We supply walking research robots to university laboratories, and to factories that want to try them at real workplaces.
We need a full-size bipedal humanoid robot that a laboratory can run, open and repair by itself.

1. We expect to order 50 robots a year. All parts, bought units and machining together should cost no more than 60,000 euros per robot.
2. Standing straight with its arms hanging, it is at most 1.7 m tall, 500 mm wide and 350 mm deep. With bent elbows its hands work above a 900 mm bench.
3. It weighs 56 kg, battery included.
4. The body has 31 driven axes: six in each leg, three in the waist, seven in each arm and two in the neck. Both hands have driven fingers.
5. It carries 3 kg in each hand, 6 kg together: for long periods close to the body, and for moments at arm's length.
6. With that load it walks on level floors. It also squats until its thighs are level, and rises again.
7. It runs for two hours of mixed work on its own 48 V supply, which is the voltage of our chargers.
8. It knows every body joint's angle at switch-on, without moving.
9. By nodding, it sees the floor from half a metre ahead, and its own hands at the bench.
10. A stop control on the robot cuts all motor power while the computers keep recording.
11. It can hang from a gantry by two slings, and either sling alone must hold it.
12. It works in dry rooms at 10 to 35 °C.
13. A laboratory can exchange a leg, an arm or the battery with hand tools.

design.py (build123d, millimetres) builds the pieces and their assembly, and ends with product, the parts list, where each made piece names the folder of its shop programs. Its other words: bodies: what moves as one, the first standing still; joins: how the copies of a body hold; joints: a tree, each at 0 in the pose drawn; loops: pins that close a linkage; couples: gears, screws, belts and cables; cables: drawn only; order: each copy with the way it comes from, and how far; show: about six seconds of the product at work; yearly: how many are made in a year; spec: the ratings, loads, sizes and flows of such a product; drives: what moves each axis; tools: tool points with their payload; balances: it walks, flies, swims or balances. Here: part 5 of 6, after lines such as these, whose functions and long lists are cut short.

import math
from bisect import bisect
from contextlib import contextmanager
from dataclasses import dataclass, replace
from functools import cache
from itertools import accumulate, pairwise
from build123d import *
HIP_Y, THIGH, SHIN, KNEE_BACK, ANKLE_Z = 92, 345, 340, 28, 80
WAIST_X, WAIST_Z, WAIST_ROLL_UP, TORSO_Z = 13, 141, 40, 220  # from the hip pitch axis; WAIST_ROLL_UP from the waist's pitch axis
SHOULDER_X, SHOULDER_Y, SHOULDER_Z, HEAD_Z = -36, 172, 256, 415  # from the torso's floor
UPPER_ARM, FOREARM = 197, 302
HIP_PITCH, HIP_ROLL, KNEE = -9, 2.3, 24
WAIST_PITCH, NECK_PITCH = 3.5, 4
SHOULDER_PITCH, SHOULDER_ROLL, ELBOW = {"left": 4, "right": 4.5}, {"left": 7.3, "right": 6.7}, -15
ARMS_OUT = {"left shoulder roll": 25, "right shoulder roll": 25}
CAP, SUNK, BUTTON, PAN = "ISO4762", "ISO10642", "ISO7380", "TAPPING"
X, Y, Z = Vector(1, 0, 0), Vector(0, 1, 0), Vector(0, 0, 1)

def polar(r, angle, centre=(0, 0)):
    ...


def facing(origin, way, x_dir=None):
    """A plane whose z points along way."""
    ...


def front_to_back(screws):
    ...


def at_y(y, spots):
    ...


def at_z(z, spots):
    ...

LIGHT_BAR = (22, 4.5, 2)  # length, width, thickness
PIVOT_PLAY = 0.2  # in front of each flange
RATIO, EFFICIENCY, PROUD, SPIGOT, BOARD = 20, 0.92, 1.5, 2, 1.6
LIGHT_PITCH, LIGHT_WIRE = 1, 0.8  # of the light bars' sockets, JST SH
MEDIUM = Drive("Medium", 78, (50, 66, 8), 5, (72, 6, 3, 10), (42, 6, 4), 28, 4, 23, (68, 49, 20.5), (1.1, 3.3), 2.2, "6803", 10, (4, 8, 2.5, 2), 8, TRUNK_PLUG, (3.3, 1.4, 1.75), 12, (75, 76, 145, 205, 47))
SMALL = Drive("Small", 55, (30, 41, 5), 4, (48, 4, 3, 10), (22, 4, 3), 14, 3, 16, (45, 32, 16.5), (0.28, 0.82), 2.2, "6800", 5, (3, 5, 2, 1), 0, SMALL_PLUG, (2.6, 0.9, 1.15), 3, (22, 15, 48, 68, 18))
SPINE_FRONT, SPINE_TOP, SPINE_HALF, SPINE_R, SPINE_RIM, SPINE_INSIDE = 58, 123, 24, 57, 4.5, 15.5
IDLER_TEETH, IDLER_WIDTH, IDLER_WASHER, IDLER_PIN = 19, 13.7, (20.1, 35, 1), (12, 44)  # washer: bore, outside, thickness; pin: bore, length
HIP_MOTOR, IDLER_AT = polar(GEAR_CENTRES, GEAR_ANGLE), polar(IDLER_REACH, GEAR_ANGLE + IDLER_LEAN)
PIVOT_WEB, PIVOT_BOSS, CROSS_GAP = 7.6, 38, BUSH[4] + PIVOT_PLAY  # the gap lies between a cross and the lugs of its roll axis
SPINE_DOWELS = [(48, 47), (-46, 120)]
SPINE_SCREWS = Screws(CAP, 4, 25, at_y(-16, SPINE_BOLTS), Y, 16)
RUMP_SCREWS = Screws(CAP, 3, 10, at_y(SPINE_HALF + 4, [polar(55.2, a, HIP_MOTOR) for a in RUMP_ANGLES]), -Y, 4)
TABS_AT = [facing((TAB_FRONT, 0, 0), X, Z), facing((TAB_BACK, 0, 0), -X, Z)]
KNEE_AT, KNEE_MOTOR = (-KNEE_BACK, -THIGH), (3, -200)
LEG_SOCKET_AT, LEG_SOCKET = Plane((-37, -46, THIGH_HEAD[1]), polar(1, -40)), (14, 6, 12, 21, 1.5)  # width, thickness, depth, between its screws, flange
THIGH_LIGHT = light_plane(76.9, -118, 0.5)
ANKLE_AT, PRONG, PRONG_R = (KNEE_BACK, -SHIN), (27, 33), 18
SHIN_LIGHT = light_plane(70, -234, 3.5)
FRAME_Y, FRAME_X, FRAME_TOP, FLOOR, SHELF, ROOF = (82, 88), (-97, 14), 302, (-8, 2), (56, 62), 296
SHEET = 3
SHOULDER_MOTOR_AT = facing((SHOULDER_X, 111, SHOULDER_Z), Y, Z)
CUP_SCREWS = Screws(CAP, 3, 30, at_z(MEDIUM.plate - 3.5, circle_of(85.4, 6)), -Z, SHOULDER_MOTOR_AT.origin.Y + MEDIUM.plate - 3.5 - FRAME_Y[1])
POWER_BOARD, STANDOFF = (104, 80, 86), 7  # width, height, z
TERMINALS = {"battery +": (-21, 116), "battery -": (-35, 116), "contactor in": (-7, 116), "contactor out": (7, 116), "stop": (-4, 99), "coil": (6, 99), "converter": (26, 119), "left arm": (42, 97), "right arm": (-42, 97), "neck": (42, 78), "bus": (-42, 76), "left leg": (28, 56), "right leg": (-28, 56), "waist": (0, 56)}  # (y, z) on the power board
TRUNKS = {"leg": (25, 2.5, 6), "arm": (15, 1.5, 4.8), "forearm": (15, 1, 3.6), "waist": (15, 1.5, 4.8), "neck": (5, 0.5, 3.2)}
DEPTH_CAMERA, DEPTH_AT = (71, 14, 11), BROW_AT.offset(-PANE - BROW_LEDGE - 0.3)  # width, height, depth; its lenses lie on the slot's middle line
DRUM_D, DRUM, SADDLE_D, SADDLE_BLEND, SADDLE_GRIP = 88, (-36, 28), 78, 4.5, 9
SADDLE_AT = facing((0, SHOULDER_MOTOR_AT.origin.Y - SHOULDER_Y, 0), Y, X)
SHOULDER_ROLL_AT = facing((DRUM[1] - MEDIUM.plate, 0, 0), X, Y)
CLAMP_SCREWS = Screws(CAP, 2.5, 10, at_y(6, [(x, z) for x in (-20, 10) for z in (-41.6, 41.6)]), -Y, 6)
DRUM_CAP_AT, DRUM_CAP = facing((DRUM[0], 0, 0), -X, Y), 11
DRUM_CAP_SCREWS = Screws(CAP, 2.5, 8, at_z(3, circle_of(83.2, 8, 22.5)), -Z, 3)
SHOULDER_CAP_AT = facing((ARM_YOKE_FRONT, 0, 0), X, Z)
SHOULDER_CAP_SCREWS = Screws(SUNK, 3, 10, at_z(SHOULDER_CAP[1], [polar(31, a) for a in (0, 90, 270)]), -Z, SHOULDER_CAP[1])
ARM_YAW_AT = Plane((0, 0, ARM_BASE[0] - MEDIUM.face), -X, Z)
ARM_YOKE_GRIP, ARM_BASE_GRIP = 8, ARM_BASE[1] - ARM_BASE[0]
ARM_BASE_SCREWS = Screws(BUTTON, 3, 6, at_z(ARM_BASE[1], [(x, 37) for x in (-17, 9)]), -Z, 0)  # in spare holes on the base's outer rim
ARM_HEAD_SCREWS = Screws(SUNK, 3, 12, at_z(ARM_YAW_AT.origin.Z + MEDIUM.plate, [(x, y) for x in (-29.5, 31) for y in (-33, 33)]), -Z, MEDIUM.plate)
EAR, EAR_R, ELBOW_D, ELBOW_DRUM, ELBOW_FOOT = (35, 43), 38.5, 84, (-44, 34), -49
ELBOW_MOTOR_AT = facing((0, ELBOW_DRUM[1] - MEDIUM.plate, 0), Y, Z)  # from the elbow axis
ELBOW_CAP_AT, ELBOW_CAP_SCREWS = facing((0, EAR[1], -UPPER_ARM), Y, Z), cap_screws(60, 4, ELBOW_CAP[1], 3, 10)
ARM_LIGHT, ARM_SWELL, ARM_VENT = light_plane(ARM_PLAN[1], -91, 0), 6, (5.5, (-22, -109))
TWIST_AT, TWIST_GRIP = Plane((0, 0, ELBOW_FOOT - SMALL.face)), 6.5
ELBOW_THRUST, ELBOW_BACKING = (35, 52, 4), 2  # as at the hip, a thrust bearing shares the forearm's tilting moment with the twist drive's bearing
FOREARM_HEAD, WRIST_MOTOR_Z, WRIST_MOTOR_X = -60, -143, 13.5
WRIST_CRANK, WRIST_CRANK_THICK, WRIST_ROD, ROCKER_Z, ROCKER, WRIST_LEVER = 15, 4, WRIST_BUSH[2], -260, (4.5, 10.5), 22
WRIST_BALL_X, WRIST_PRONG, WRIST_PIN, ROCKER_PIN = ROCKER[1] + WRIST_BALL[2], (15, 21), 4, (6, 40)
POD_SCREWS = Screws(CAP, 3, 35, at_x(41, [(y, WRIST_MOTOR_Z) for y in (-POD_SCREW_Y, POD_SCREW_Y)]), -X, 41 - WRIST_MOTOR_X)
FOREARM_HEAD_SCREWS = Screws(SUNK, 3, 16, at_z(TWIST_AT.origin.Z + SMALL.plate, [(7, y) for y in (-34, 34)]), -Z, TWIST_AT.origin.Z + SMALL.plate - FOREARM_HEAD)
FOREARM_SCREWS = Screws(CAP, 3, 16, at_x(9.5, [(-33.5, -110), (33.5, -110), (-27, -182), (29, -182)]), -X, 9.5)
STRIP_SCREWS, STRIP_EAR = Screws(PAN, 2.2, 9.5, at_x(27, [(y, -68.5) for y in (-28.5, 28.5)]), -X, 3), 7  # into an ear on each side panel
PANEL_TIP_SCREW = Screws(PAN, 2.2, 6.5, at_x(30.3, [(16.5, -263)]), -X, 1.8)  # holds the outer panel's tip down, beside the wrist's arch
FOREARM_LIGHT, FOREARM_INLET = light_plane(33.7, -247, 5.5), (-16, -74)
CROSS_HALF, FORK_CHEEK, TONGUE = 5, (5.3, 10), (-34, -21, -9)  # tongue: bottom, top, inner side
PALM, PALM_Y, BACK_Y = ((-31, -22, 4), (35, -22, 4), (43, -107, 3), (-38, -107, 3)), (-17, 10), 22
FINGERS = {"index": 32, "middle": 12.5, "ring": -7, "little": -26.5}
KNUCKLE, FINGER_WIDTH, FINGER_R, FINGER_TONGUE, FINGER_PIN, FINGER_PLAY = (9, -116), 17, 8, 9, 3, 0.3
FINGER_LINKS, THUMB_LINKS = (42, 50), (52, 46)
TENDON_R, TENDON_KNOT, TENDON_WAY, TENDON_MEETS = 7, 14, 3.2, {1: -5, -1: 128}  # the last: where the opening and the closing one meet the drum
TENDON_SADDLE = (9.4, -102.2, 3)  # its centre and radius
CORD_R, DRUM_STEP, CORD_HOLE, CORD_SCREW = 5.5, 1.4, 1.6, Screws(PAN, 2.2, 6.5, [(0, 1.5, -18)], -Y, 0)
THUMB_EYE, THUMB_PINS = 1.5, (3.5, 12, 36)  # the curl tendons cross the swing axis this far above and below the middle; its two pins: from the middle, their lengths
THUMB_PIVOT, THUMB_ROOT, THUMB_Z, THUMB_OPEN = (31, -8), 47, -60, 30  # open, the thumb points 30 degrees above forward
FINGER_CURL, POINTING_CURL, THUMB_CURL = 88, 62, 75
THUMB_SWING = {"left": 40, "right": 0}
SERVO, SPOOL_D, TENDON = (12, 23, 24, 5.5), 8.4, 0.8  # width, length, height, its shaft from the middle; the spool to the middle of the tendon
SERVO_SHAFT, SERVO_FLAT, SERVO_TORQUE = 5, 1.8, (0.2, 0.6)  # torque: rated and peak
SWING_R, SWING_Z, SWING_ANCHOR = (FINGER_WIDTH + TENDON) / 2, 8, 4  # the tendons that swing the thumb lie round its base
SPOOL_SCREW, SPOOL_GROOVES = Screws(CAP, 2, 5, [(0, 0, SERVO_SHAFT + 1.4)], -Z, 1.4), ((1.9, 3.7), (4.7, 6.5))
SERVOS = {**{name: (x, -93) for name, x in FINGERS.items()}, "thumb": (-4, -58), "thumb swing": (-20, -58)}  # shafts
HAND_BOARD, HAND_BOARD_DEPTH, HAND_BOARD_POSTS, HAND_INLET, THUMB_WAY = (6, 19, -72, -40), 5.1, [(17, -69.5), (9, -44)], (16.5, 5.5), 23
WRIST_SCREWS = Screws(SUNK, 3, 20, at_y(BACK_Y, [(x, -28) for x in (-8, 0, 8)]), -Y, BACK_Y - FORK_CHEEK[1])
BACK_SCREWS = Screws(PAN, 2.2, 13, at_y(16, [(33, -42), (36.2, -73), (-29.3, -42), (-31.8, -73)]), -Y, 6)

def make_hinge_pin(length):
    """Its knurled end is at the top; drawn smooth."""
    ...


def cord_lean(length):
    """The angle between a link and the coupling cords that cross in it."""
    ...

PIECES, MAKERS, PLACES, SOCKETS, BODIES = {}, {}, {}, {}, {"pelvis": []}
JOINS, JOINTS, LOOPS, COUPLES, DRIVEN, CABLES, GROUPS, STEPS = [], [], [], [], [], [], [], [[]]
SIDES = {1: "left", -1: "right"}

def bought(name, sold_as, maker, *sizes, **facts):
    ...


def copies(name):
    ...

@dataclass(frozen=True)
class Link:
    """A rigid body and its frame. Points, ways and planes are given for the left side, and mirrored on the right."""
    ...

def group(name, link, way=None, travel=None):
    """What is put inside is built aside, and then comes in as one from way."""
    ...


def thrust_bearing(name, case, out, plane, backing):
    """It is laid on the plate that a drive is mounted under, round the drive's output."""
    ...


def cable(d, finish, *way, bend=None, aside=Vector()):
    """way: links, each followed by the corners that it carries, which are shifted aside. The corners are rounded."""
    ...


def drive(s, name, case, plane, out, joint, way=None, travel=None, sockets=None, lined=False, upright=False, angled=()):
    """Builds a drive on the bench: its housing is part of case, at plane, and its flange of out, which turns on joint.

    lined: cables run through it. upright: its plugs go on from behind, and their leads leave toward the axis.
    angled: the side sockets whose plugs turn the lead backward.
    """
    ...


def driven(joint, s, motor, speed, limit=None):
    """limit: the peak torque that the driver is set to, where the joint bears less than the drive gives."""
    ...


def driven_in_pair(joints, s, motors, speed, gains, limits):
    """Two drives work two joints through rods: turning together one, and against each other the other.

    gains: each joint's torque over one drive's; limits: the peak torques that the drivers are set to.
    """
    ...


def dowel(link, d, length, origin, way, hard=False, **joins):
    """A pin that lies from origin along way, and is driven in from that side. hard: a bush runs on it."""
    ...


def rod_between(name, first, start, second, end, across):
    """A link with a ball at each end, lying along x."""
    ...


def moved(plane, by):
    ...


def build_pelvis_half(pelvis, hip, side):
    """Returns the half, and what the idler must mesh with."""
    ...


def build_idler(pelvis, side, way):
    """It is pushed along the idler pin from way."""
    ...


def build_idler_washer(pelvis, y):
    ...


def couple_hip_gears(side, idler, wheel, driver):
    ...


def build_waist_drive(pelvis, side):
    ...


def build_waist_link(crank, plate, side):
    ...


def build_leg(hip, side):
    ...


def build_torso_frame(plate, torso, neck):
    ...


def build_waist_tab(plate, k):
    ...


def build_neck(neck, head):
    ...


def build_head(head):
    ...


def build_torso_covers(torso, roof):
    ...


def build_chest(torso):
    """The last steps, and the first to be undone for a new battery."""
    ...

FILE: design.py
# ---------------------------------------------------------------- Arm and hand
def hinge_pin(link, length, origin, way, fork, path=None):
    """It lies from origin along way, and is driven in from that side."""
    name = f"Hinge pin {FINGER_PIN}x{length}"
    bought(name, f"stainless hinge pin {FINGER_PIN} x {length}, knurled at one end", make_hinge_pin, length, material="stainless steel", finish="steel")
    link.put(name, way, length + 15, facing(origin, way), press=fork)
    if path:
        STEPS[-1][-1] = {"put": STEPS[-1][-1]["put"], "path": [[round(c * far, 3) for c in link.way(run)] for run, far in path]}


def build_digit(name, root, at, axis, plane, kind, curl):
    """Two links that one servo curls; plane is the first link's place when it is open."""
    lengths = THUMB_LINKS if kind == "Thumb" else FINGER_LINKS
    link = root.hinge(name, f"{name} link", at, axis, (0, 90), curl)
    tip = link.hinge(f"{name} tip", f"{name} tip", -plane.z_dir * lengths[0], axis, angle=curl)
    near = link.put(f"{kind} link", plane=plane, even="x")
    tip.put(f"{kind} tip", -plane.z_dir, 25, plane, "x")
    hinge_pin(link, 16, plane.from_local_coords((-8, 0, -lengths[0])), plane.x_dir, near)
    tip.screw(CORD_SCREW.on(plane))
    COUPLES.append({"follows": tip.name, "drive": name, "ratio": 1, "cable": True})
    build_cords(root, Vector(at), link, tip, plane, lengths[0], curl)
    return link, Vector(at), plane, curl


def round_drum(plane, x, r, start, end):
    """The corners of a cord that lies round a drum on a digit's joint, between two angles."""
    count = math.ceil(abs(end - start) / 50)
    step = (end - start) / count
    return [plane.from_local_coords((x, *polar(r / math.cos(math.radians(step / 2)), start + step * (k + 0.5)))) for k in range(count)]


def build_cords(root, at, link, tip, plane, length, curl):
    """The crossed cords of a digit: way is 1 for the one that curls the tip as the knuckle bends."""
    _, seat, z = CORD_SCREW.points[0]
    for way in (1, -1):
        fork, tongue = way * (FINGER_TONGUE / 2 + FINGER_PLAY + DRUM_STEP / 2), way * (FINGER_TONGUE - DRUM_STEP) / 2
        slant = way * (90 + cord_lean(length))
        first = [plane.from_local_coords((fork, 0, CORD_R)), *round_drum(plane, fork, CORD_R, 90, 90 - curl - slant)]
        last = [*round_drum(plane, tongue, CORD_R, curl - 90 - slant, -90), plane.from_local_coords((tongue, 0, -CORD_R))]
        crossing = plane.from_local_coords(((fork + tongue) / 2, 0, -length / 2))
        cable(TENDON, "white cord", root, *(at + p for p in first), link, crossing, tip, *last, bend=CORD_R)
        cable(TENDON, "white cord", tip, *(plane.from_local_coords(p) for p in ((tongue, 0, -CORD_R), (way * TENDON / 2, 0, -CORD_R), (way * TENDON / 2, seat + 0.9, z + 2.2))), bend=TENDON)


def tendon_drive(joint, spool, arm):
    """arm: the tendons' lever arm at the joint. At a knuckle the torque serves the tip too, through the cords."""
    (body, servo), ratio = spool, round(2 * arm / SPOOL_D, 2)
    rated, peak = (math.floor(100 * ratio * torque) / 100 for torque in SERVO_TORQUE)
    COUPLES.append({"follows": body.name, "drive": joint, "ratio": ratio, "cable": True})
    DRIVEN.append({"joint": joint, "by": servo, "rated": rated, "peak": peak, "speed": 150})


def build_tendons(hand, thumb, digits, spools, swing):
    """Each spool winds in one tendon and pays out the other: way is -1 for the one that closes."""
    for name, (x, z) in SERVOS.items():
        for way, y in ((-1, 2.8), (1, 5.6)):
            path = [spools[name][0], (0, y, way * SPOOL_D / 2) if "thumb" in name else (way * SPOOL_D / 2, y, 0), hand]
            if name == "thumb swing":
                path += [(0, PALM_Y[1] + 8.5, z + 8 * way), (THUMB_WAY, PALM_Y[1] + 8.5, z + 8 * way - 2), (THUMB_WAY, 1, THUMB_Z + SWING_Z * way), thumb]
                wrap = range(270, 170 + swing, -22) if way < 0 else range(90, 95 + swing, 22)
                path += at_z(SWING_Z * way, [*(polar(SWING_R + 0.2, a) for a in wrap[::-1]), *((x, way * (SWING_R + 0.2)) for x in (SWING_ANCHOR - 1, SWING_ANCHOR)), *((SWING_ANCHOR, way * y) for y in (SWING_R - 0.8, -SWING_R))])
            else:
                link, at, plane, curl = digits[name]
                if name == "thumb":
                    path += [(THUMB_WAY, PALM_Y[1] + y, THUMB_Z + way * THUMB_EYE), (THUMB_WAY, 1, THUMB_Z + way * THUMB_EYE), thumb, (0, 0, way * THUMB_EYE), (2.5, 0, way * THUMB_EYE)]
                elif way < 0:
                    path += round_drum(Plane((x, *TENDON_SADDLE[:2])), -TENDON, TENDON_SADDLE[2] + TENDON / 2, 0, TENDON_MEETS[way] - 180)
                lane = way * TENDON / 2
                path += [at + p for p in round_drum(plane, lane, TENDON_R, TENDON_MEETS[way], 90 - way * 175 - curl)]
                path += [link, *(plane.from_local_coords((lane, 0, -depth)) for depth in (TENDON_R + 0.3, TENDON_KNOT))]
            cable(TENDON, "white cord", *path, bend=3 * TENDON if name == "thumb swing" else TENDON_R)


def build_hand(cross, hand, side):
    """The digits go in first, then the servos; the tendons are pulled tight and clamped before the back closes the hand."""
    palm, spools, digits = hand.put("Palm"), {}, {}
    for name, x in FINGERS.items():
        with group(f"{side} {name} finger", hand, -Z, 70):
            digits[name] = build_digit(f"{side} {name}", hand, (x, *KNUCKLE), -X, Plane.XY, "Finger", POINTING_CURL if (side, name) == ("right", "index") else FINGER_CURL)
    hinge_pin(hand, 75, (-33.5, *KNUCKLE), X, palm)
    base = hand.hinge(f"{side} thumb swing", f"{side} thumb base", (*THUMB_PIVOT, THUMB_Z), -Z, (0, 90), THUMB_SWING[side])
    root, (c, s) = THUMB_ROOT - THUMB_PIVOT[0], polar(1, THUMB_OPEN)
    with group(f"{side} thumb", hand, X, 40):
        knuckle = base.put("Thumb base", even="z")
        with group(f"{side} thumb links", base, X, 30):
            digits["thumb"] = build_digit(f"{side} thumb", base, (root, 0, 0), Y, Plane((0, 0, 0), -Y, (-c, 0, -s)), "Thumb", THUMB_CURL)
        hinge_pin(base, 16, (root, -8, 0), Y, knuckle)
    clear, lower, upper = THUMB_PINS
    hinge_pin(hand, lower, (*THUMB_PIVOT, THUMB_Z - clear), -Z, palm, ((-Z, lower + 1), (Y, 35)))  # from the first servo's pocket
    hinge_pin(hand, upper, (*THUMB_PIVOT, THUMB_Z + clear), Z, palm)
    for name, (x, z) in SERVOS.items():
        spool = hand.hinge(f"{side} {name} spool", f"{side} {name} spool", (x, PALM_Y[1], z), Y)
        servo = [hand.copy("Servo case", Plane((x, PALM_Y[1], z), Z, Y)), spool.copy("Servo shaft", facing((0, 0, 0), Y))]
        hand.step(servo, Y, 35)
        spool.put("Tendon spool", Y, 15, facing((0, 0, 0), Y))
        spool.screw(SPOOL_SCREW.on(facing((0, 0, 0), Y)))
        spools[name] = spool, servo
        tendon_drive(f"{side} {name}", spools[name], SWING_R if name == "thumb swing" else TENDON_R)
    build_tendons(hand, base, digits, spools, THUMB_SWING[side])
    hand.put("Hand controller", Y, 20, Plane((sum(HAND_BOARD[:2]) / 2, PALM_Y[1] - HAND_BOARD_DEPTH, sum(HAND_BOARD[2:]) / 2), X, Y))
    with group(f"{side} wrist fork", hand, Z, 25):
        fork = hand.put("Wrist fork")
        cross.put("Wrist cross", Z, 20)
        dowel(hand, WRIST_PIN, 18, (0, TONGUE[2] + 18, 0), -Y, press=fork)
    hand.put("Hand back", Y, 25)
    hand.screw(WRIST_SCREWS)
    hand.screw(BACK_SCREWS)


def build_forearm_half(forearm, way, side):
    """One wrist drive with its crank, rod and rocker; way is 1 in front and -1 behind."""
    name, out = f"{side} {'front' if way > 0 else 'rear'} wrist", X * way
    plane, at = facing(out * WRIST_MOTOR_X + Z * WRIST_MOTOR_Z, -out, Y), facing(out * WRIST_MOTOR_X, -out, Y)
    crank = forearm.hinge(f"{name} crank", f"{name} crank", Z * WRIST_MOTOR_Z, X)
    rod = crank.hinge(f"{name} rod", f"{name} rod", Y * WRIST_CRANK, X)
    rocker = forearm.hinge(f"{name} rocker", f"{name} rocker", Z * ROCKER_Z, X)
    LOOPS.append({"between": [rod.name, rocker.name], "at": rocker.point(Y * WRIST_CRANK), "axis": rocker.axis(X)})
    frame = forearm.put("Forearm frame plain" if way == forearm.side else "Forearm frame tapped", plane=Plane((0, 0, 0), out, Z))
    motor = drive(SMALL, name, forearm, plane, crank, crank.name, out, 25, -Z * way)
    forearm.screw(SMALL.mount_screws.on(plane))
    crank.put("Wrist crank", -out, 15, at)
    crank.screw(SMALL.out_screws(WRIST_CRANK_THICK).on(at))
    rocker.put("Wrist rocker", -out, 25, facing((0, 0, 0), out, Y))
    seat = facing(out * (ROCKER[0] - 0.2), -out, -Z)
    with group(rod.name, rod, -out, 15):
        bar = rod.put("Wrist rod", plane=seat)
        for z in (0, ROCKER_Z - WRIST_MOTOR_Z):
            rod.put("Wrist bush", -out, 10, moved(seat, Z * z), press=bar)
    for link in (crank, rocker):
        link.put("Shoulder screw", -out, 15, facing(out * ROCKER[0] + Y * WRIST_CRANK, -out))
    return frame, motor, rocker

def build_forearm(forearm, elbow, side):
    # The links give each wrist axis its whole range alone, and about two thirds of both at once; the ranges are listed singly
    cross = forearm.hinge(f"{side} wrist roll", f"{side} wrist cross", (0, 0, -FOREARM), X, (-50, 50))
    hand = cross.hinge(f"{side} wrist pitch", f"{side} hand", (0, 0, 0), Y, (-35, 35))
    halves = {}
    with group(f"{side} forearm rear half", forearm):
        halves[-1] = build_forearm_half(forearm, -1, side)
    with group(hand.name, forearm, X, 80):
        build_hand(cross, hand, side)
    with group(f"{side} forearm front half", forearm, X, 40):
        halves[1] = build_forearm_half(forearm, 1, side)
    forearm.screw(FOREARM_SCREWS if forearm.side > 0 else front_to_back(FOREARM_SCREWS))
    frames = [half[0] for half in halves.values()]
    forearm.put("Rocker pin", X, 55, facing((-ROCKER_PIN[1] / 2, 0, ROCKER_Z), X), press=frames)
    for way, (frame, _, rocker) in halves.items():
        dowel(forearm, WRIST_PIN, 16, (way * (WRIST_PRONG[1] - 16), 0, -FOREARM), X * way, press=frame)
        ball = (way * WRIST_BALL_X, WRIST_LEVER, 0)
        link, _ = rod_between(rocker.name.replace("rocker", "link"), rocker, ball, hand, ball, X * way)
        link.step([link.copy("Wrist ball link"), *(end.copy("Wrist ball stud", facing(ball, X * way)) for end in (rocker, hand))], Z, 20)
    driven_in_pair((f"{side} wrist roll", f"{side} wrist pitch"), SMALL, (halves[1][1], halves[-1][1]), 400, (2, 1.4), (10, 10))
    with group(f"{side} forearm head", forearm, Z, 55):
        forearm.put("Forearm head")
        driven(f"{side} forearm twist", SMALL, drive(SMALL, f"{side} forearm twist", forearm, TWIST_AT, elbow, f"{side} forearm twist", -Z, 25, -X), 500, limit=6)  # to spare the wrist cross when a hand jams
        forearm.screw(SMALL.mount_screws.on(TWIST_AT))
    forearm.screw(FOREARM_HEAD_SCREWS)
    forearm.screw(front_to_back(FOREARM_HEAD_SCREWS))
    cover = forearm.put("Forearm front cover", X, 70)
    forearm.put("Forearm rear cover", -X, 70)
    forearm.put("Light bar", FOREARM_LIGHT.z_dir, 10, FOREARM_LIGHT, glue=cover)
    forearm.put("Forearm outer panel", Y, 50)
    forearm.put("Forearm inner panel", -Y, 50)
    forearm.screw(STRIP_SCREWS)
    forearm.screw(PANEL_TIP_SCREW)
    for way in (1, -1):
        forearm.put(f"Pod {SIDES[way * forearm.side]}", X * way, 55, Plane((0, 0, 0), X * way, Z))
        forearm.screw(POD_SCREWS if way > 0 else front_to_back(POD_SCREWS))
    return hand


def build_arm(torso, saddle, side):
    yoke = saddle.hinge(f"{side} shoulder roll", f"{side} shoulder yoke", (0, 0, 0), X, (-10, 160), SHOULDER_ROLL[side])
    arm = yoke.hinge(f"{side} shoulder yaw", f"{side} upper arm", (0, 0, 0), Z, (-90, 90))
    elbow = arm.hinge(f"{side} elbow", f"{side} elbow", (0, 0, -UPPER_ARM), -Y, (0, 120), -ELBOW)
    forearm = elbow.hinge(f"{side} forearm twist", f"{side} forearm", (0, 0, 0), Z, (-90, 90))
    saddle.put("Shoulder saddle", Y, 30)
    saddle.screw(MEDIUM.out_screws(SADDLE_GRIP, CAP).on(SADDLE_AT))
    driven(f"{side} shoulder roll", MEDIUM, drive(MEDIUM, f"{side} shoulder roll", saddle, SHOULDER_ROLL_AT, yoke, f"{side} shoulder roll", -X, 80, upright=True), 500)
    saddle.screw(MEDIUM.mount_screws.on(SHOULDER_ROLL_AT))
    saddle.put("Shoulder clamp", Y, 50, even="z")
    saddle.screw(CLAMP_SCREWS)
    with group(f"{side} arm", yoke, X, 160):
        hand = build_forearm(forearm, elbow, side)
        thrust_bearing("Elbow", forearm, elbow, TWIST_AT.offset(SMALL.plate), ELBOW_BACKING)
        drum = elbow.put("Elbow drum", Z, 20)
        elbow.screw(SMALL.out_screws(TWIST_GRIP, CAP).on(TWIST_AT), 100)
        driven(f"{side} elbow", MEDIUM, drive(MEDIUM, f"{side} elbow", elbow, ELBOW_MOTOR_AT, arm, f"{side} elbow", -Y, 90, -Z, upright=True), 500)
        elbow.screw(MEDIUM.mount_screws.on(ELBOW_MOTOR_AT))
        elbow.put("Elbow plug", -Y, 15, facing((0, ELBOW_DRUM[0], 0), -Y), snap=drum)
        shell = arm.put("Upper arm", Y, 100)
        arm.screw(MEDIUM.out_screws(EAR[1] - EAR[0]).on(moved(ELBOW_MOTOR_AT, -Z * UPPER_ARM)))
        arm.put("Elbow cap", Y, 15, ELBOW_CAP_AT)
        arm.screw(ELBOW_CAP_SCREWS.on(ELBOW_CAP_AT))
        arm.put("Light bar", X, 10, ARM_LIGHT, glue=shell)
        with group(f"{side} arm head", arm, Z, 65):
            arm.put("Arm head")
            driven(f"{side} shoulder yaw", MEDIUM, drive(MEDIUM, f"{side} shoulder yaw", arm, ARM_YAW_AT, yoke, f"{side} shoulder yaw", -Z, 20, lined=True, angled=(0, 1)), 500)
            arm.screw(MEDIUM.mount_screws.on(ARM_YAW_AT))
        arm.screw(ARM_HEAD_SCREWS)
        yoke.put("Shoulder yoke", Z, 20)
        yoke.screw(MEDIUM.out_screws(ARM_BASE_GRIP, CAP).on(ARM_YAW_AT))
        yoke.screw(ARM_BASE_SCREWS)
    yoke.screw(MEDIUM.out_screws(ARM_YOKE_GRIP).on(SHOULDER_ROLL_AT))
    yoke.put("Shoulder cap", X, 15, SHOULDER_CAP_AT)
    yoke.screw(SHOULDER_CAP_SCREWS.on(SHOULDER_CAP_AT))
    cap = saddle.put("Shoulder rear cap", -X, 15, DRUM_CAP_AT)  # once the arm's lead is plugged in
    saddle.put("Grommet", -X, 15, DRUM_CAP_AT.offset(DRUM_CAP), snap=cap)
    saddle.screw(DRUM_CAP_SCREWS.on(DRUM_CAP_AT))
    return yoke, arm, elbow, forearm, hand


# ---------------------------------------------------------------- The whole robot
ankle = Rot(0, HIP_PITCH, 0) * Rot(HIP_ROLL, 0, 0) * Pos(KNEE_AT[0], 0, KNEE_AT[1]) * Rot(0, KNEE, 0) * Pos(ANKLE_AT[0], 0, ANKLE_AT[1])
pelvis = {side: Link("pelvis", Pos(0, 0, ANKLE_Z - ankle.position.Z), side) for side in SIDES}
# Over its last 12 degrees forward the thigh passes the waist cradle only with the hip rolled out; the ranges are listed singly
hips = {s: pelvis[s].hinge(f"{side} hip pitch", f"{side} hip", (0, HIP_Y, 0), Y, (-120, 40), HIP_PITCH) for s, side in SIDES.items()}
waist_cross = pelvis[1].hinge("waist pitch", "waist cross", (WAIST_X, 0, WAIST_Z), Y, (-15, 35), WAIST_PITCH)
waist_plate = waist_cross.hinge("waist roll", "waist plate", (0, 0, WAIST_ROLL_UP), X, (-18, 18), after=ARMS_OUT)
torso = waist_plate.hinge("waist yaw", "torso", (-WAIST_X, 0, TORSO_Z - WAIST_Z - WAIST_ROLL_UP), Z, (-80, 80), after=ARMS_OUT)
neck = torso.hinge("neck yaw", "neck", (SHOULDER_X, 0, HEAD_Z), Z, (-70, 70))
head = neck.hinge("neck pitch", "head", (0, 0, 0), Y, (-30, 30), NECK_PITCH)
flanks = {side: replace(torso, side=side) for side in SIDES}
saddles = {s: flanks[s].hinge(f"{side} shoulder pitch", f"{side} shoulder", (SHOULDER_X, SHOULDER_Y, SHOULDER_Z), Y, (-170, 60), SHOULDER_PITCH[side]) for s, side in SIDES.items()}

left_half, left_gears = build_pelvis_half(pelvis[1], hips[1], "left")
pelvis[1].put("Idler pin", -Y, 25, facing(*at_y(0, [IDLER_AT]), Y), press=left_half)
outer_washer = SPINE_INSIDE - IDLER_WASHER[2] / 2
build_idler_washer(pelvis[1], outer_washer)
left_idler = build_idler(pelvis[1], "left", -Y)
build_idler_washer(pelvis[1], 0)
right_idler = build_idler(pelvis[-1], "right", Y)
build_idler_washer(pelvis[1], -outer_washer)
with group("waist cross", waist_cross, -Y, 40):
    web = waist_cross.put("Waist cross")
    for way in (Y, -Y):
        waist_cross.put("Waist journal", way, 15, facing(way * PIVOT_WEB / 2, way), press=web)
    for tab in TABS_AT:
        waist_cross.put("Pivot bush", tab.z_dir, 20, facing(tab.offset(-PIVOT_PLAY).origin + Z * WAIST_ROLL_UP, -tab.z_dir), press=web)
for spot in at_y(8, SPINE_DOWELS):
    dowel(pelvis[1], 5, 16, spot, -Y, press=left_half)
with group("right pelvis half", pelvis[-1], Y, 40):
    _, right_gears = build_pelvis_half(pelvis[-1], hips[-1], "right")
couple_hip_gears("left", left_idler, *left_gears)
couple_hip_gears("right", right_idler, *right_gears)
pelvis[1].screw(SPINE_SCREWS, 170)
waist_drives = {s: build_waist_drive(pelvis[s], side) for s, side in SIDES.items()}
driven_in_pair(("waist pitch", "waist roll"), MEDIUM, [motor for _, motor in waist_drives.values()], 300, (2, 3.4), (100, 80))
legs = {s: build_leg(hips[s], side) for s, side in SIDES.items()}
for s in SIDES:
    pelvis[s].put("Rump cover", Y, 80)
    pelvis[s].screw(RUMP_SCREWS, 90)
with group("torso", waist_plate, X, 150):
    torso_roof = build_torso_frame(waist_plate, torso, neck)
build_waist_tab(waist_plate, 1)
for s, side in SIDES.items():
    build_waist_link(waist_drives[s][0], replace(waist_plate, side=s), side)
    with group(f"{side} shoulder cup", flanks[s], Y, 50):
        flanks[s].put("Shoulder cup", plane=SHOULDER_MOTOR_AT)
        driven(f"{side} shoulder pitch", MEDIUM, drive(MEDIUM, f"{side} shoulder pitch", flanks[s], facing(SHOULDER_MOTOR_AT.origin, Y), saddles[s], f"{side} shoulder pitch", -Y, 40, Z, lined=True, angled=(0, 1)), 500)
        flanks[s].screw(MEDIUM.mount_screws.on(SHOULDER_MOTOR_AT))
    flanks[s].screw(CUP_SCREWS.on(SHOULDER_MOTOR_AT))
build_neck(neck, head)
build_torso_covers(torso, torso_roof)
build_head(head)
arms = {s: build_arm(flanks[s], saddles[s], side) for s, side in SIDES.items()}
build_chest(torso)


# ---------------------------------------------------------------- Cables (inside
# The leads are crimped and tested on the bench. Where one runs through a hollow shaft or a liner, its contacts are threaded
# first and then clicked into their plug. A leg is unplugged on top of the thigh, an arm behind the shoulder's rear cap.
SHEATH, SLEEVE, RED, LEAD_WIRE, CAN_PAIR = "black rubber", "#3a3b3d rubber", "#b3161c plastic", "black plastic", "#d8c22a plastic"
# The leg and waist trunks pass the waist yaw drive without their sheaths.
# Feed, return and CAN pair: finish, diameter and place in the drive's tube, which they fill to 39 %
LEG_CORES = (RED, 2.4, (-1.25, 3)), (LEAD_WIRE, 2.4, (1.25, 3)), (CAN_PAIR, 1.6, (0, 0.85))
WAIST_CORES = (RED, 2, (-3.6, 0)), (LEAD_WIRE, 2, (3.6, 0)), (CAN_PAIR, 1.6, (1.7, 0))


def terminal(name):
    return FRAME_X[0] - SHEET - STANDOFF - BOARD - 5, *TERMINALS[name]


def leads(d, across, *way):
    """A red and a black insulated wire, side by side."""
    for finish, side in ((RED, 1), (LEAD_WIRE, -1)):
        cable(d, finish, *way, bend=5 * d, aside=across * side * (d / 2 + 0.1))


def light_leads(across, link, contacts, *way):
    """From the two contacts of a driver's light socket."""
    for finish, side, contact in zip((RED, LEAD_WIRE), (1, -1), contacts):
        aside = across * side * LIGHT_PITCH / 2
        cable(LIGHT_WIRE, finish, link, contact - aside, *way, bend=5 * LIGHT_WIRE, aside=aside)


def light_lead(plane):
    return plane.from_local_coords((0, 0, -LIGHT_BAR[2]))


def bare_cores(cores, flank, upper, plate, lower):
    """From the end of a sheath above the waist yaw drive to the start of the next below it."""
    for finish, d, (x, y) in cores:
        cable(d, finish, flank, upper, (x, y, upper[2]), (x, y, 30), plate, (x - WAIST_X, y, lower[2]), lower)


def wire_leg(side, flank, plate, pelvis, hip, thigh, shin):
    socket, d = lambda name, k: SOCKETS[f"{side} {name}"][k], TRUNKS["leg"][2]
    upper, lower = (-20, 7, 61), (-20, 24, 15)
    cable(d, SHEATH, flank, terminal("left leg"), (-118, 16, 33), (-72, 9, 46), (-44, 10, 61), upper)  # leg trunk
    bare_cores(LEG_CORES, flank, upper, plate, lower)
    over = lambda k, z: (socket("hip pitch", k).X, socket("hip pitch", k).Y, z)
    cable(d, SHEATH, plate, lower, (-21, 53, 13), (-48, 51, 7), pelvis, (-72, 2, 163), (-109, 12, 162), over(0, 163.5), socket("hip pitch", 0))  # hip pitch: a slack bow behind the waist's linkage
    cable(d, RED, pelvis, socket("hip pitch", 1), over(1, 162), (-84, 54, 162), (-48, 55, 143), (-38, 50, 88), (-18, 48, 76), hip, (23, -62, 45), (46, -20, 80), (-21, -6, 76), (-21, 2, 40), (-19.8, 6, 8), socket("hip roll", 0))  # hip loop
    down, up = (LEG_SOCKET_AT.from_local_coords((0, 0, z)) for z in (-LEG_SOCKET[2], LEG_SOCKET[4]))
    cable(d, SHEATH, hip, socket("hip roll", 1), (-19, -1, 0), (-52, 0, 0), (-82, -9, -2), thigh, (-94, -42, -45), (up.X, -62, -36), up + Z * 18, up)  # hip yaw: it hangs free from the hip lid to the leg's socket, with slack for 60 degrees each way
    cable(d, SHEATH, thigh, down, (-36, -50, -118), (-6, -56, -146), (9, -41, -147), socket("hip yaw", 1))  # thigh
    cable(d, SHEATH, thigh, socket("hip yaw", 0), (36, -45, -151), (56, -47, -162), (60, -53, -186), socket("knee", 1))  # knee
    knee_loop = (44, -14, -263), (-24, -14, -263), (-24, -24, -304), (14, -24, -312), shin, (40, -20, 8), (40, -32, -11)  # 190 long between the ties at its ends, of which the full bend draws 167 out of the thigh's hollow
    cable(d, RED, thigh, socket("knee", 0), (63, -54, -215), (62, -29, -241), *knee_loop, (44, -43, -62), socket("outer ankle", 1))  # knee loop
    cable(d, SHEATH, shin, socket("outer ankle", 0), (58, -36, -97), (34, -33, -135), (32, 25, -143), (53, 45, -171), socket("inner ankle", 0))  # ankle
    light_leads(Z, thigh, socket("hip yaw", 2), (12, -18, -149), (30, -43, -151), (56, -49, -146), (68, 0, -120), light_lead(THIGH_LIGHT))  # thigh light
    light_leads(Z, shin, socket("inner ankle", 2), (28, 38, -195), (50, 38, -200), (67, 26, -211), (66, 16, -220), (60, 0, -234), light_lead(SHIN_LIGHT))  # shin light


def wire_arm(side, flank, saddle, yoke, arm, elbow, forearm, hand):
    socket, d, thin = lambda name, k: SOCKETS[f"{side} {name}"][k], TRUNKS["arm"][2], TRUNKS["forearm"][2]
    cable(d, SHEATH, flank, terminal("left arm"), (-135, 44, 108), (-135, 50, 176), (-115, 54, 181), (-109, 58, 210), (-62, 42, 258), (-46, 33, 288), socket("shoulder pitch", 1))  # arm trunk
    cable(d, SHEATH, flank, socket("shoulder pitch", 0), (-28, 36, 288), (-36, 36, 256), (-36, 60, 256), saddle, (2, -53, -1), (-7, -41, 0), (-26, -45, 0), (-40, -40, -2), (-40, -8, 8), socket("shoulder roll", 0))  # shoulder roll
    cable(d, SHEATH, saddle, socket("shoulder roll", 1), (-39.8, -3, -1), yoke, (-76, -3, 0), (-59, -5, -47), (1, -1, -48), arm, (1, 1, -147), (-32, 8, -147), socket("shoulder yaw", 1))  # shoulder yaw
    cable(d, SHEATH, arm, socket("shoulder yaw", 0), (-31, -9, -141), (-14, -30, -141), (-15.5, -53, -144), elbow, (0, -50, 30), (1, -34, 8), socket("elbow", 1))  # elbow
    loop = (-13, -41, -3), (-20, -94, -15), forearm, (-19, -86, -67), (-15, -40, -74)
    cable(10, SLEEVE, elbow, *loop)  # the sleeve of the loop inside the elbow
    cable(d, SHEATH, elbow, socket("elbow", 0), (-8, -34, 0), *loop[1:], (-34, -19, -120), socket("forearm twist", 0), bend=35)  # forearm twist
    cable(thin, SHEATH, forearm, socket("forearm twist", 1), (-33, 6, -113), (-64, 6, -108), socket("rear wrist", 1))  # rear wrist
    cable(thin, SHEATH, forearm, socket("rear wrist", 0), (-62, -7, -114), (-38, -10, -109), (-1, -17, -102), (-1, -20, -145), (1, -15, -177), (21, -5, -178), (63, -4, -174), socket("front wrist", 0))  # front wrist
    cable(thin, SHEATH, forearm, socket("front wrist", 1), (63, 5, -175), (28, 0, -176), (20, -12, -225), hand, (12, -11, 0), (16, 6, -21), (*HAND_INLET, HAND_BOARD[3]))  # hand
    for k, (x, z) in enumerate(SERVOS.values()):
        plug, level = HAND_BOARD[0] + 1.5 + 2 * k, BACK_Y - 3.2
        leads(0.8, X, hand, (plug, PALM_Y[1], -52), (plug, level, max(-54, z + 19)), (x, level, z + 18), (x, PALM_Y[1], z + 16))  # servos
    light_leads(Z, arm, socket("shoulder yaw", 2), (-20, -4, -131), (-30, -26, -130), *((*polar(40.6, angle), angle / 4.5 - 91) for angle in range(-135, 0, 15)), (39.9, -2, -91), light_lead(ARM_LIGHT))  # arm light
    light_leads(Y, forearm, socket("front wrist", 2), (59, 0, -168), (53, 11, -173), (30, 11, -173), (24, 0, -246), light_lead(FOREARM_LIGHT))  # forearm light
    leads(1, X, flank, (30, 20, 82), (28, 23, 80), (22, 33, 81), (33, 47, 78), (36, 48, 70), (37, 43, 70))  # fan


def wire_torso():
    socket, waist, thin = lambda name, k: SOCKETS[name][k], TRUNKS["waist"][2], TRUNKS["neck"][2]
    cable(8, RED, torso, (-8, -5, 213), (-70, -5, 216), (-122, -4, 222), (-118, -4, 150), (-122, -12, 128), terminal("battery +"))  # battery feed
    cable(8, LEAD_WIRE, torso, (-8, -14, 213), (-70, -14, 216), (-121, -13, 222), (-126, -11, 145), (-133, -16, 115), terminal("battery -"))  # battery return
    cable(3, LEAD_WIRE, torso, (-133, 24, 34), (-129, 25, 40), (-142, 25, 89), (-127, 17, 174), (-121, 14, 216), (-60, 14, 213), (-8, 14, 213))  # power switch
    cable(4, RED, torso, (-133, -24, 34), (-127, -24, 41), (-145, -29, 86), (-137, -22, 130), (-136, -22, 169), (-115, -19, 189), (-108, 7, 211), (-60, 5, 213), (-8, 5, 213))  # charge socket
    cable(8, RED, torso, terminal("contactor in"), (-126, -8, 128), (-124, -18, 144))  # to the contactor
    cable(8, RED, torso, terminal("contactor out"), (-130, 8, 129), (-128, -4, 143), (-124, -18, 158))  # from the contactor
    cable(4, RED, torso, terminal("converter"), (-110, 45, 132))  # converter
    cable(3, LEAD_WIRE, torso, (-123, 0, 160), (-119, 6, 152), (-122, 12, 118), terminal("stop"))  # stop button
    leads(1, X, torso, terminal("coil"), (-134, -6, 106), (-134, -32, 120), (-122, -40, 132))  # contactor coil
    cable(4, SHEATH, torso, (-108, 45, 172), (-99, 39, 217), (20, 68, 213), (29, 63, 176), (30, 58.5, 170))  # computer
    cable(4, SHEATH, torso, (30, 58.5, 185), (30, 75, 202), (30, 50, 230))  # GPU module
    cable(4, SHEATH, torso, terminal("bus"), (-113, -69, 111), (-116, -70, 143), (-104, -66, 214), (15, -68, 215), (30, -72, 198), (30, -58.5, 170))  # CAN pairs to the computer
    cable(3, SHEATH, torso, (-39, 45, 7), (25, 77, 56), (28, 72, 95), (30, 58.5, 100))  # IMU
    cable(waist, SHEATH, torso, terminal("waist"), (-118, -6, 34), (-60, -8, 49), socket("waist yaw", 1))  # waist yaw
    upper, lower = (-20, 0, 61), (-20, 14, 16)
    cable(waist, SHEATH, torso, terminal("waist"), (-117, 2, 34), (-69, 0, 45), (-44, 0, 61), upper)  # waist trunk
    bare_cores(WAIST_CORES, torso, upper, waist_plate, lower)
    cable(waist, SHEATH, waist_plate, lower, (-25, 30, 4), (-42, 41, -5), pelvis[1], (-37, 52, 150), (-38.5, 12.8, 148), socket("left waist", 0))  # left waist
    cable(waist, SHEATH, pelvis[1], socket("left waist", 1), pelvis[-1], socket("right waist", 1))  # right waist
    cable(thin, SHEATH, torso, terminal("neck"), (-127, 25, 210), (-70, 27, 232), (0, 19, 245), socket("neck yaw", 0))  # neck yaw
    cable(thin, SHEATH, torso, socket("neck yaw", 1), (-8, -6, 246), (-18, -3, 230), (-36, 0, 230), neck, (0, 0, -61), (4, -33, -22), (5, -33, 12), socket("neck pitch", 0))  # neck pitch
    # Under the deck it lies in a free half turn round the neck post, which winds and unwinds with the yaw. It is tied to the post, and crosses the pitch axis
    half_turn = [(*polar(r, angle), -108) for r, angle in ((66, -50), (66, -10), (62, 30), (52, 62))]
    cable(4, SHEATH, torso, (30, -25, 279.5), (24, -28, 291), (-4, -44, 283), (-22, -55, 293), (-12, -63, 310), neck, *half_turn, (0, 34, -104), (0, 34.5, -30), head, (0, 34.5, 0), (0, 34.5, 52), (34, 34.5, 55), (62, 20, 55), (84, 20, 55))  # cameras
    cable(3, SHEATH, head, (84, 26, 62), (62, 30, 62), (62, 42, 92), (100, 52, 95), DEPTH_AT.from_local_coords((DEPTH_CAMERA[0] / 2, 0, -DEPTH_CAMERA[2] / 2)))  # depth camera
    leads(1, Y, head, (84, -8, 66), (72, -8, 66), (70, -8, 95), (80, 0, 120))  # speaker
    leads(1, Z, head, (84, 32, 66), (48, 53, 78))  # microphone
    light_leads(Y, neck, socket("neck pitch", 2), (0, -33, 6), head, (50, -50, 63), (41, -58, 71))  # right head light
    leads(LIGHT_WIRE, Z, head, (41, -58, 70.5), (47, -52, 70), (47, 52, 70), (41, 58, 70.5))  # left head light


wire_torso()
for s, side in SIDES.items():
    wire_leg(side, flanks[s], replace(waist_plate, side=s), pelvis[s], hips[s], *legs[s][:2])
    wire_arm(side, flanks[s], saddles[s], *arms[s])


def trunk(**angles):
    return {name.replace("_", " "): angle for name, angle in angles.items()}


def limb(side, **angles):
    return {f"{side} {name}": angle for name, angle in trunk(**angles).items()}


def pair(**angles):
    return {**limb("left", **angles), **limb("right", **angles)}


def stride(lifted, other, lean):
    leg = limb(lifted, hip_pitch=-45, hip_roll=6, hip_yaw=15, knee=68, ankle_pitch=-15, ankle_roll=-8, shoulder_pitch=20)
    return {**leg, **limb(other, shoulder_pitch=-30, elbow=35), **pair(shoulder_roll=9), **trunk(waist_roll=lean)}


OPEN_HANDS = pair(index=-55, middle=-75, ring=-75, little=-75, thumb=-55)
HOLDING = pair(index=-20, middle=-40, ring=-40, little=-40, thumb=-45, shoulder_pitch=-30, shoulder_roll=9, shoulder_yaw=-10, elbow=60, wrist_pitch=15)
WAVING = limb("right", shoulder_pitch=-50, shoulder_roll=45, shoulder_yaw=25, elbow=85, forearm_twist=-60, wrist_roll=25, thumb_swing=30)
SHOW = (
    (stride("left", "right", 4), 0.9),
    (stride("right", "left", -4), 1),
    ({**OPEN_HANDS, **pair(shoulder_pitch=-55, shoulder_roll=14, elbow=30, wrist_roll=-15), **trunk(waist_pitch=18, neck_pitch=18)}, 1.1),
    ({**HOLDING, **trunk(neck_pitch=10)}, 0.8),
    ({**HOLDING, **trunk(waist_yaw=-45, neck_yaw=-25)}, 0.9),
    ({**OPEN_HANDS, **WAVING, **limb("left", shoulder_roll=9, forearm_twist=30, thumb_swing=-30), **trunk(neck_yaw=-30, neck_pitch=-8)}, 1),
    ({}, 0.8),
)
WORKED = sorted({name for move, _ in SHOW for name in move})

if __name__ == "__main__":
    assembly = Compound(children=[
        *copies("Pelvis half left"),  # Pelvis half left
        *copies("Grease nipple"),  # Grease nipple
        *copies("Large roller bearing outer ring"),  # Large roller bearing outer ring
        *copies("Large roller bearing inner ring"),  # Large roller bearing inner ring
        *copies("Hip bearing ring"),  # Hip bearing ring
        *copies("Screw ISO4762 M3x16"),  # Screw ISO4762 M3x16
        *copies("Hip housing"),  # Hip housing
        *copies("Hip hub"),  # Hip hub
        *copies("Screw ISO4762 M6x16"),  # Screw ISO4762 M6x16
        *copies("Pin 5x26"),  # Pin 5x26
        *copies("Large drive housing"),  # Large drive housing
        *copies("Large stator"),  # Large stator
        *copies("Large rotor shaft"),  # Large rotor shaft
        *copies("Large magnet ring"),  # Large magnet ring
        *copies("Bearing 6803 outer ring"),  # Bearing 6803 outer ring
        *copies("Bearing 6803 inner ring"),  # Bearing 6803 inner ring
        *copies("Large end shield"),  # Large end shield
        *copies("Large wave washer"),  # Large wave washer
        *copies("Large rotor encoder ring"),  # Large rotor encoder ring
        *copies("Large ring gear"),  # Large ring gear
        *copies("Large planet carrier"),  # Large planet carrier
        *copies("Large sun gear"),  # Large sun gear
        *copies("Large dog screw"),  # Large dog screw
        *copies("Large output flange"),  # Large output flange
        *copies("Large output encoder ring"),  # Large output encoder ring
        *copies("Large driver board"),  # Large driver board
        *copies("Large drive cap"),  # Large drive cap
        *copies("Screw ISO4762 M2,5x14"),  # Screw ISO4762 M2,5x14
        *copies("Screw ISO10642 M4x14"),  # Screw ISO10642 M4x14
        *copies("Hip gear"),  # Hip gear
        *copies("Screw ISO10642 M6x20"),  # Screw ISO10642 M6x20
        *copies("Screw ISO10642 M6x30"),  # Screw ISO10642 M6x30
        *copies("Waist bush"),  # Waist bush
        *copies("Pin 5x16"),  # Pin 5x16
        *copies("Idler pin"),  # Idler pin
        *copies("Idler washer"),  # Idler washer
        *copies("Hip idler"),  # Hip idler
        *copies("Needle bearing"),  # Needle bearing
        *copies("Waist cross"),  # Waist cross
        *copies("Waist journal"),  # Waist journal
        *copies("Pivot bush"),  # Pivot bush
        *copies("Pelvis half right"),  # Pelvis half right
        *copies("Screw ISO7380 M6x8"),  # Screw ISO7380 M6x8
        *copies("Screw ISO4762 M4x25"),  # Screw ISO4762 M4x25
        *copies("Waist cradle left"),  # Waist cradle left
        *copies("Medium drive housing"),  # Medium drive housing
        *copies("Medium stator"),  # Medium stator
        *copies("Medium rotor shaft"),  # Medium rotor shaft
        *copies("Medium magnet ring"),  # Medium magnet ring
        *copies("Medium end shield"),  # Medium end shield
        *copies("Medium wave washer"),  # Medium wave washer
        *copies("Medium rotor encoder ring"),  # Medium rotor encoder ring
        *copies("Medium ring gear"),  # Medium ring gear
        *copies("Medium planet carrier"),  # Medium planet carrier
        *copies("Medium sun gear"),  # Medium sun gear
        *copies("Medium dog screw"),  # Medium dog screw
        *copies("Medium roller bearing outer ring"),  # Medium roller bearing outer ring
        *copies("Medium roller bearing inner ring"),  # Medium roller bearing inner ring
        *copies("Medium output flange"),  # Medium output flange
        *copies("Medium output encoder ring"),  # Medium output encoder ring
        *copies("Medium driver board"),  # Medium driver board
        *copies("Medium drive cap"),  # Medium drive cap
        *copies("Screw ISO10642 M3x10"),  # Screw ISO10642 M3x10
        *copies("Screw ISO4762 M4x50"),  # Screw ISO4762 M4x50
        *copies("Waist crank"),  # Waist crank
        *copies("Screw ISO10642 M4x25"),  # Screw ISO10642 M4x25
        *copies("Waist cradle right"),  # Waist cradle right
        *copies("Large upright driver board"),  # Large upright driver board
        *copies("Hip lid"),  # Hip lid
        *copies("Screw ISO4762 M2,5x8"),  # Screw ISO4762 M2,5x8
        *copies("Thigh frame left"),  # Thigh frame left
        *copies("Knee bush"),  # Knee bush
        *copies("Pin 8x20"),  # Pin 8x20
        *copies("Knee crank"),  # Knee crank
        *copies("Crank journal"),  # Crank journal
        *copies("Shin frame left"),  # Shin frame left
        *copies("Ankle fork"),  # Ankle fork
        *copies("Pin 4x12"),  # Pin 4x12
        *copies("Screw ISO4762 M5x16"),  # Screw ISO4762 M5x16
        *copies("Ankle crank"),  # Ankle crank
        *copies("Shin cover left"),  # Shin cover left
        *copies("Screw ISO7380 M3x25"),  # Screw ISO7380 M3x25
        *copies("Screw ISO7380 M3x10"),  # Screw ISO7380 M3x10
        *copies("Screw ISO10642 M3x8"),  # Screw ISO10642 M3x8
        *copies("Light bar"),  # Light bar
        *copies("Shin trim left"),  # Shin trim left
        *copies("Screw ISO4762 M3x12"),  # Screw ISO4762 M3x12
        *copies("Ankle block"),  # Ankle block
        *copies("Foot plate"),  # Foot plate
        *copies("Foot cover"),  # Foot cover
        *copies("Screw ISO7380 M3x8"),  # Screw ISO7380 M3x8
        *copies("Screw ISO10642 M5x16"),  # Screw ISO10642 M5x16
        *copies("Sole"),  # Sole
        *copies("Heel bar"),  # Heel bar
        *copies("Ankle cross"),  # Ankle cross
        *copies("Pin 10x60"),  # Pin 10x60
        *copies("Bearing 6901 outer ring"),  # Bearing 6901 outer ring
        *copies("Bearing 6901 inner ring"),  # Bearing 6901 inner ring
        *copies("Ankle trunnion"),  # Ankle trunnion
        *copies("Long push rod"),  # Long push rod
        *copies("Lock nut"),  # Lock nut
        *copies("Rod end"),  # Rod end
        *copies("Rod end stud"),  # Rod end stud
        *copies("Short push rod"),  # Short push rod
        *copies("Rod stud"),  # Rod stud
        *copies("Rod head"),  # Rod head
        *copies("Ball race"),  # Ball race
        *copies("Ball stud"),  # Ball stud
        *copies("Rod plate"),  # Rod plate
        *copies("Screw ISO10642 M2,5x8"),  # Screw ISO10642 M2,5x8
        *copies("Calf cover left"),  # Calf cover left
        *copies("Screw ISO4762 M3x10"),  # Screw ISO4762 M3x10
        *copies("Knee pin"),  # Knee pin
        *copies("Knee link"),  # Knee link
        *copies("Link bush"),  # Link bush
        *copies("Knee lever pin"),  # Knee lever pin
        *copies("Link keeper"),  # Link keeper
        *copies("Screw ISO10642 M4x10"),  # Screw ISO10642 M4x10
        *copies("Knee cheek left"),  # Knee cheek left
        *copies("Screw ISO4762 M5x30"),  # Screw ISO4762 M5x30
        *copies("Thigh head left"),  # Thigh head left
        *copies("Leg socket"),  # Leg socket
        *copies("Screw ISO4762 M2x6"),  # Screw ISO4762 M2x6
        *copies("Screw ISO4762 M4x20"),  # Screw ISO4762 M4x20
        *copies("Thigh inner cover left"),  # Thigh inner cover left
        *copies("Thigh cover left"),  # Thigh cover left
        *copies("Thigh rear cover left"),  # Thigh rear cover left
        *copies("Screw TAPPING 2,9x13"),  # Screw TAPPING 2,9x13
        *copies("Knee cap"),  # Knee cap
        *copies("Hip backing ring"),  # Hip backing ring
        *copies("Hip thrust washer"),  # Hip thrust washer
        *copies("Hip thrust rollers"),  # Hip thrust rollers
        *copies("Hip yoke left"),  # Hip yoke left
        *copies("Screw ISO10642 M4x35"),  # Screw ISO10642 M4x35
        *copies("Screw ISO4762 M6x30"),  # Screw ISO4762 M6x30
        *copies("Hip cap"),  # Hip cap
        *copies("Hip yoke arm left"),  # Hip yoke arm left
        *copies("Bearing 6804 outer ring"),  # Bearing 6804 outer ring
        *copies("Bearing 6804 inner ring"),  # Bearing 6804 inner ring
        *copies("Screw ISO10642 M5x20"),  # Screw ISO10642 M5x20
        *copies("Hip liner"),  # Hip liner
        *copies("Thigh frame right"),  # Thigh frame right
        *copies("Shin frame right"),  # Shin frame right
        *copies("Shin cover right"),  # Shin cover right
        *copies("Shin trim right"),  # Shin trim right
        *copies("Calf cover right"),  # Calf cover right
        *copies("Knee cheek right"),  # Knee cheek right
        *copies("Thigh head right"),  # Thigh head right
        *copies("Thigh inner cover right"),  # Thigh inner cover right
        *copies("Thigh cover right"),  # Thigh cover right
        *copies("Thigh rear cover right"),  # Thigh rear cover right
        *copies("Hip yoke right"),  # Hip yoke right
        *copies("Hip yoke arm right"),  # Hip yoke arm right
        *copies("Rump cover left"),  # Rump cover left
        *copies("Rump cover right"),  # Rump cover right
        *copies("Torso floor"),  # Torso floor
        *copies("Pin 5x12"),  # Pin 5x12
        *copies("Medium drive liner"),  # Medium drive liner
        *copies("IMU"),  # IMU
        *copies("Torso side left"),  # Torso side left
        *copies("Screw ISO7380 M4x16"),  # Screw ISO7380 M4x16
        *copies("Torso shelf"),  # Torso shelf
        *copies("Torso roof"),  # Torso roof
        *copies("Small drive housing"),  # Small drive housing
        *copies("Small stator"),  # Small stator
        *copies("Small rotor shaft"),  # Small rotor shaft
        *copies("Small magnet ring"),  # Small magnet ring
        *copies("Bearing 6800 outer ring"),  # Bearing 6800 outer ring
        *copies("Bearing 6800 inner ring"),  # Bearing 6800 inner ring
        *copies("Small end shield"),  # Small end shield
        *copies("Small wave washer"),  # Small wave washer
        *copies("Small rotor encoder ring"),  # Small rotor encoder ring
        *copies("Small ring gear"),  # Small ring gear
        *copies("Small planet carrier"),  # Small planet carrier
        *copies("Small sun gear"),  # Small sun gear
        *copies("Small dog screw"),  # Small dog screw
        *copies("Small roller bearing outer ring"),  # Small roller bearing outer ring
        *copies("Small roller bearing inner ring"),  # Small roller bearing inner ring
        *copies("Small output flange"),  # Small output flange
        *copies("Small output encoder ring"),  # Small output encoder ring
        *copies("Small driver board"),  # Small driver board
        *copies("Small drive cap"),  # Small drive cap
        *copies("Small drive liner"),  # Small drive liner
        *copies("Lifting eye"),  # Lifting eye
        *copies("Pin 8x16"),  # Pin 8x16
        *copies("Screw ISO7380 M3x14"),  # Screw ISO7380 M3x14
        *copies("Torso side right"),  # Torso side right
        *copies("Rear bulkhead"),  # Rear bulkhead
        *copies("Contactor"),  # Contactor
        *copies("Converter"),  # Converter
        *copies("Board spacer"),  # Board spacer
        *copies("Power board"),  # Power board
        *copies("Screw ISO7380 M3x12"),  # Screw ISO7380 M3x12
        *copies("Vent band"),  # Vent band
        *copies("Waist plate"),  # Waist plate
        *copies("Waist tab"),  # Waist tab
        *copies("Pin 10x20"),  # Pin 10x20
        *copies("Waist link"),  # Waist link
        *copies("Shoulder cup"),  # Shoulder cup
        *copies("Screw ISO4762 M3x30"),  # Screw ISO4762 M3x30
        *copies("Neck post"),  # Neck post
        *copies("Screw ISO4762 M3x20"),  # Screw ISO4762 M3x20
        *copies("Head bracket"),  # Head bracket
        *copies("Screw ISO10642 M3x20"),  # Screw ISO10642 M3x20
        *copies("Front neck sleeve"),  # Front neck sleeve
        *copies("Screw ISO4762 M3x18"),  # Screw ISO4762 M3x18
        *copies("Rear neck sleeve"),  # Rear neck sleeve
        *copies("Front deck"),  # Front deck
        *copies("Screw ISO4762 M3x25"),  # Screw ISO4762 M3x25
        *copies("Rear deck"),  # Rear deck
        *copies("Deck hatch left"),  # Deck hatch left
        *copies("Torso side cover left"),  # Torso side cover left
        *copies("Deck hatch right"),  # Deck hatch right
        *copies("Torso side cover right"),  # Torso side cover right
        *copies("Back pack"),  # Back pack
        *copies("Stop button"),  # Stop button
        *copies("Panel nut"),  # Panel nut

        *copies("Power switch"),  # Power switch
        *copies("Charge socket"),  # Charge socket
        *copies("Screw ISO4762 M3x8"),  # Screw ISO4762 M3x8
        *copies("Head shell"),  # Head shell
        *copies("Light guide"),  # Light guide
        *copies("Nape"),  # Nape
        *copies("Face plate"),  # Face plate
        *copies("Brow window"),  # Brow window
        *copies("Eye glass"),  # Eye glass
        *copies("Camera plate"),  # Camera plate
        *copies("Camera mount"),  # Camera mount
        *copies("Depth camera"),  # Depth camera
        *copies("Screw TAPPING 2,9x9,5"),  # Screw TAPPING 2,9x9,5
        *copies("Stereo camera"),  # Stereo camera
        *copies("Microphone"),  # Microphone
        *copies("Crown"),  # Crown
        *copies("Speaker"),  # Speaker
        *copies("Shoulder saddle left"),  # Shoulder saddle left
        *copies("Screw ISO4762 M4x30"),  # Screw ISO4762 M4x30
        *copies("Medium upright driver board"),  # Medium upright driver board
        *copies("Shoulder clamp"),  # Shoulder clamp
        *copies("Screw ISO4762 M2,5x10"),  # Screw ISO4762 M2,5x10
        *copies("Forearm frame tapped"),  # Forearm frame tapped
        *copies("Wrist crank"),  # Wrist crank
        *copies("Screw ISO10642 M3x16"),  # Screw ISO10642 M3x16
        *copies("Wrist rocker"),  # Wrist rocker
        *copies("Wrist rod"),  # Wrist rod
        *copies("Wrist bush"),  # Wrist bush
        *copies("Shoulder screw"),  # Shoulder screw
        *copies("Palm left"),  # Palm left
        *copies("Finger link"),  # Finger link
        *copies("Finger tip"),  # Finger tip
        *copies("Hinge pin 3x16"),  # Hinge pin 3x16
        *copies("Screw TAPPING 2,2x6,5"),  # Screw TAPPING 2,2x6,5
        *copies("Hinge pin 3x75"),  # Hinge pin 3x75
        *copies("Thumb base"),  # Thumb base
        *copies("Thumb link"),  # Thumb link
        *copies("Thumb tip"),  # Thumb tip
        *copies("Hinge pin 3x12"),  # Hinge pin 3x12
        *copies("Hinge pin 3x36"),  # Hinge pin 3x36
        *copies("Servo case"),  # Servo case
        *copies("Servo shaft"),  # Servo shaft
        *copies("Tendon spool"),  # Tendon spool
        *copies("Screw ISO4762 M2x5"),  # Screw ISO4762 M2x5
        *copies("Hand controller"),  # Hand controller
        *copies("Wrist fork left"),  # Wrist fork left
        *copies("Wrist cross"),  # Wrist cross
        *copies("Pin 4x18"),  # Pin 4x18
        *copies("Hand back left"),  # Hand back left
        *copies("Screw TAPPING 2,2x13"),  # Screw TAPPING 2,2x13
        *copies("Forearm frame plain"),  # Forearm frame plain
        *copies("Rocker pin"),  # Rocker pin
        *copies("Pin 4x16"),  # Pin 4x16
        *copies("Wrist ball link"),  # Wrist ball link
        *copies("Wrist ball stud"),  # Wrist ball stud
        *copies("Forearm head"),  # Forearm head
        *copies("Forearm front cover left"),  # Forearm front cover left
        *copies("Forearm rear cover left"),  # Forearm rear cover left
        *copies("Forearm outer panel left"),  # Forearm outer panel left
        *copies("Forearm inner panel left"),  # Forearm inner panel left
        *copies("Screw TAPPING 2,2x9,5"),  # Screw TAPPING 2,2x9,5
        *copies("Pod left"),  # Pod left
        *copies("Screw ISO4762 M3x35"),  # Screw ISO4762 M3x35
        *copies("Pod right"),  # Pod right
        *copies("Elbow backing ring"),  # Elbow backing ring
        *copies("Elbow thrust washer"),  # Elbow thrust washer
        *copies("Elbow thrust rollers"),  # Elbow thrust rollers
        *copies("Elbow drum left"),  # Elbow drum left
        *copies("Elbow plug"),  # Elbow plug
        *copies("Upper arm left"),  # Upper arm left
        *copies("Elbow cap"),  # Elbow cap
        *copies("Arm head"),  # Arm head
        *copies("Screw ISO10642 M3x12"),  # Screw ISO10642 M3x12
        *copies("Shoulder yoke left"),  # Shoulder yoke left
        *copies("Screw ISO7380 M3x6"),  # Screw ISO7380 M3x6
        *copies("Shoulder cap"),  # Shoulder cap
        *copies("Shoulder rear cap"),  # Shoulder rear cap
        *copies("Grommet"),  # Grommet
        *copies("Shoulder saddle right"),  # Shoulder saddle right
        *copies("Palm right"),  # Palm right
        *copies("Wrist fork right"),  # Wrist fork right
        *copies("Hand back right"),  # Hand back right
        *copies("Forearm front cover right"),  # Forearm front cover right
        *copies("Forearm rear cover right"),  # Forearm rear cover right
        *copies("Forearm outer panel right"),  # Forearm outer panel right
        *copies("Forearm inner panel right"),  # Forearm inner panel right
        *copies("Elbow drum right"),  # Elbow drum right
        *copies("Upper arm right"),  # Upper arm right
        *copies("Shoulder yoke right"),  # Shoulder yoke right
        *copies("Battery"),  # Battery
        *copies("Fan"),  # Fan
        *copies("Screw ISO7380 M3x20"),  # Screw ISO7380 M3x20
        *copies("Front bulkhead"),  # Front bulkhead
        *copies("Computer"),  # Computer
        *copies("GPU module"),  # GPU module
        *copies("Screw ISO7380 M4x12"),  # Screw ISO7380 M4x12
        *copies("Chest panel"),  # Chest panel
    ])
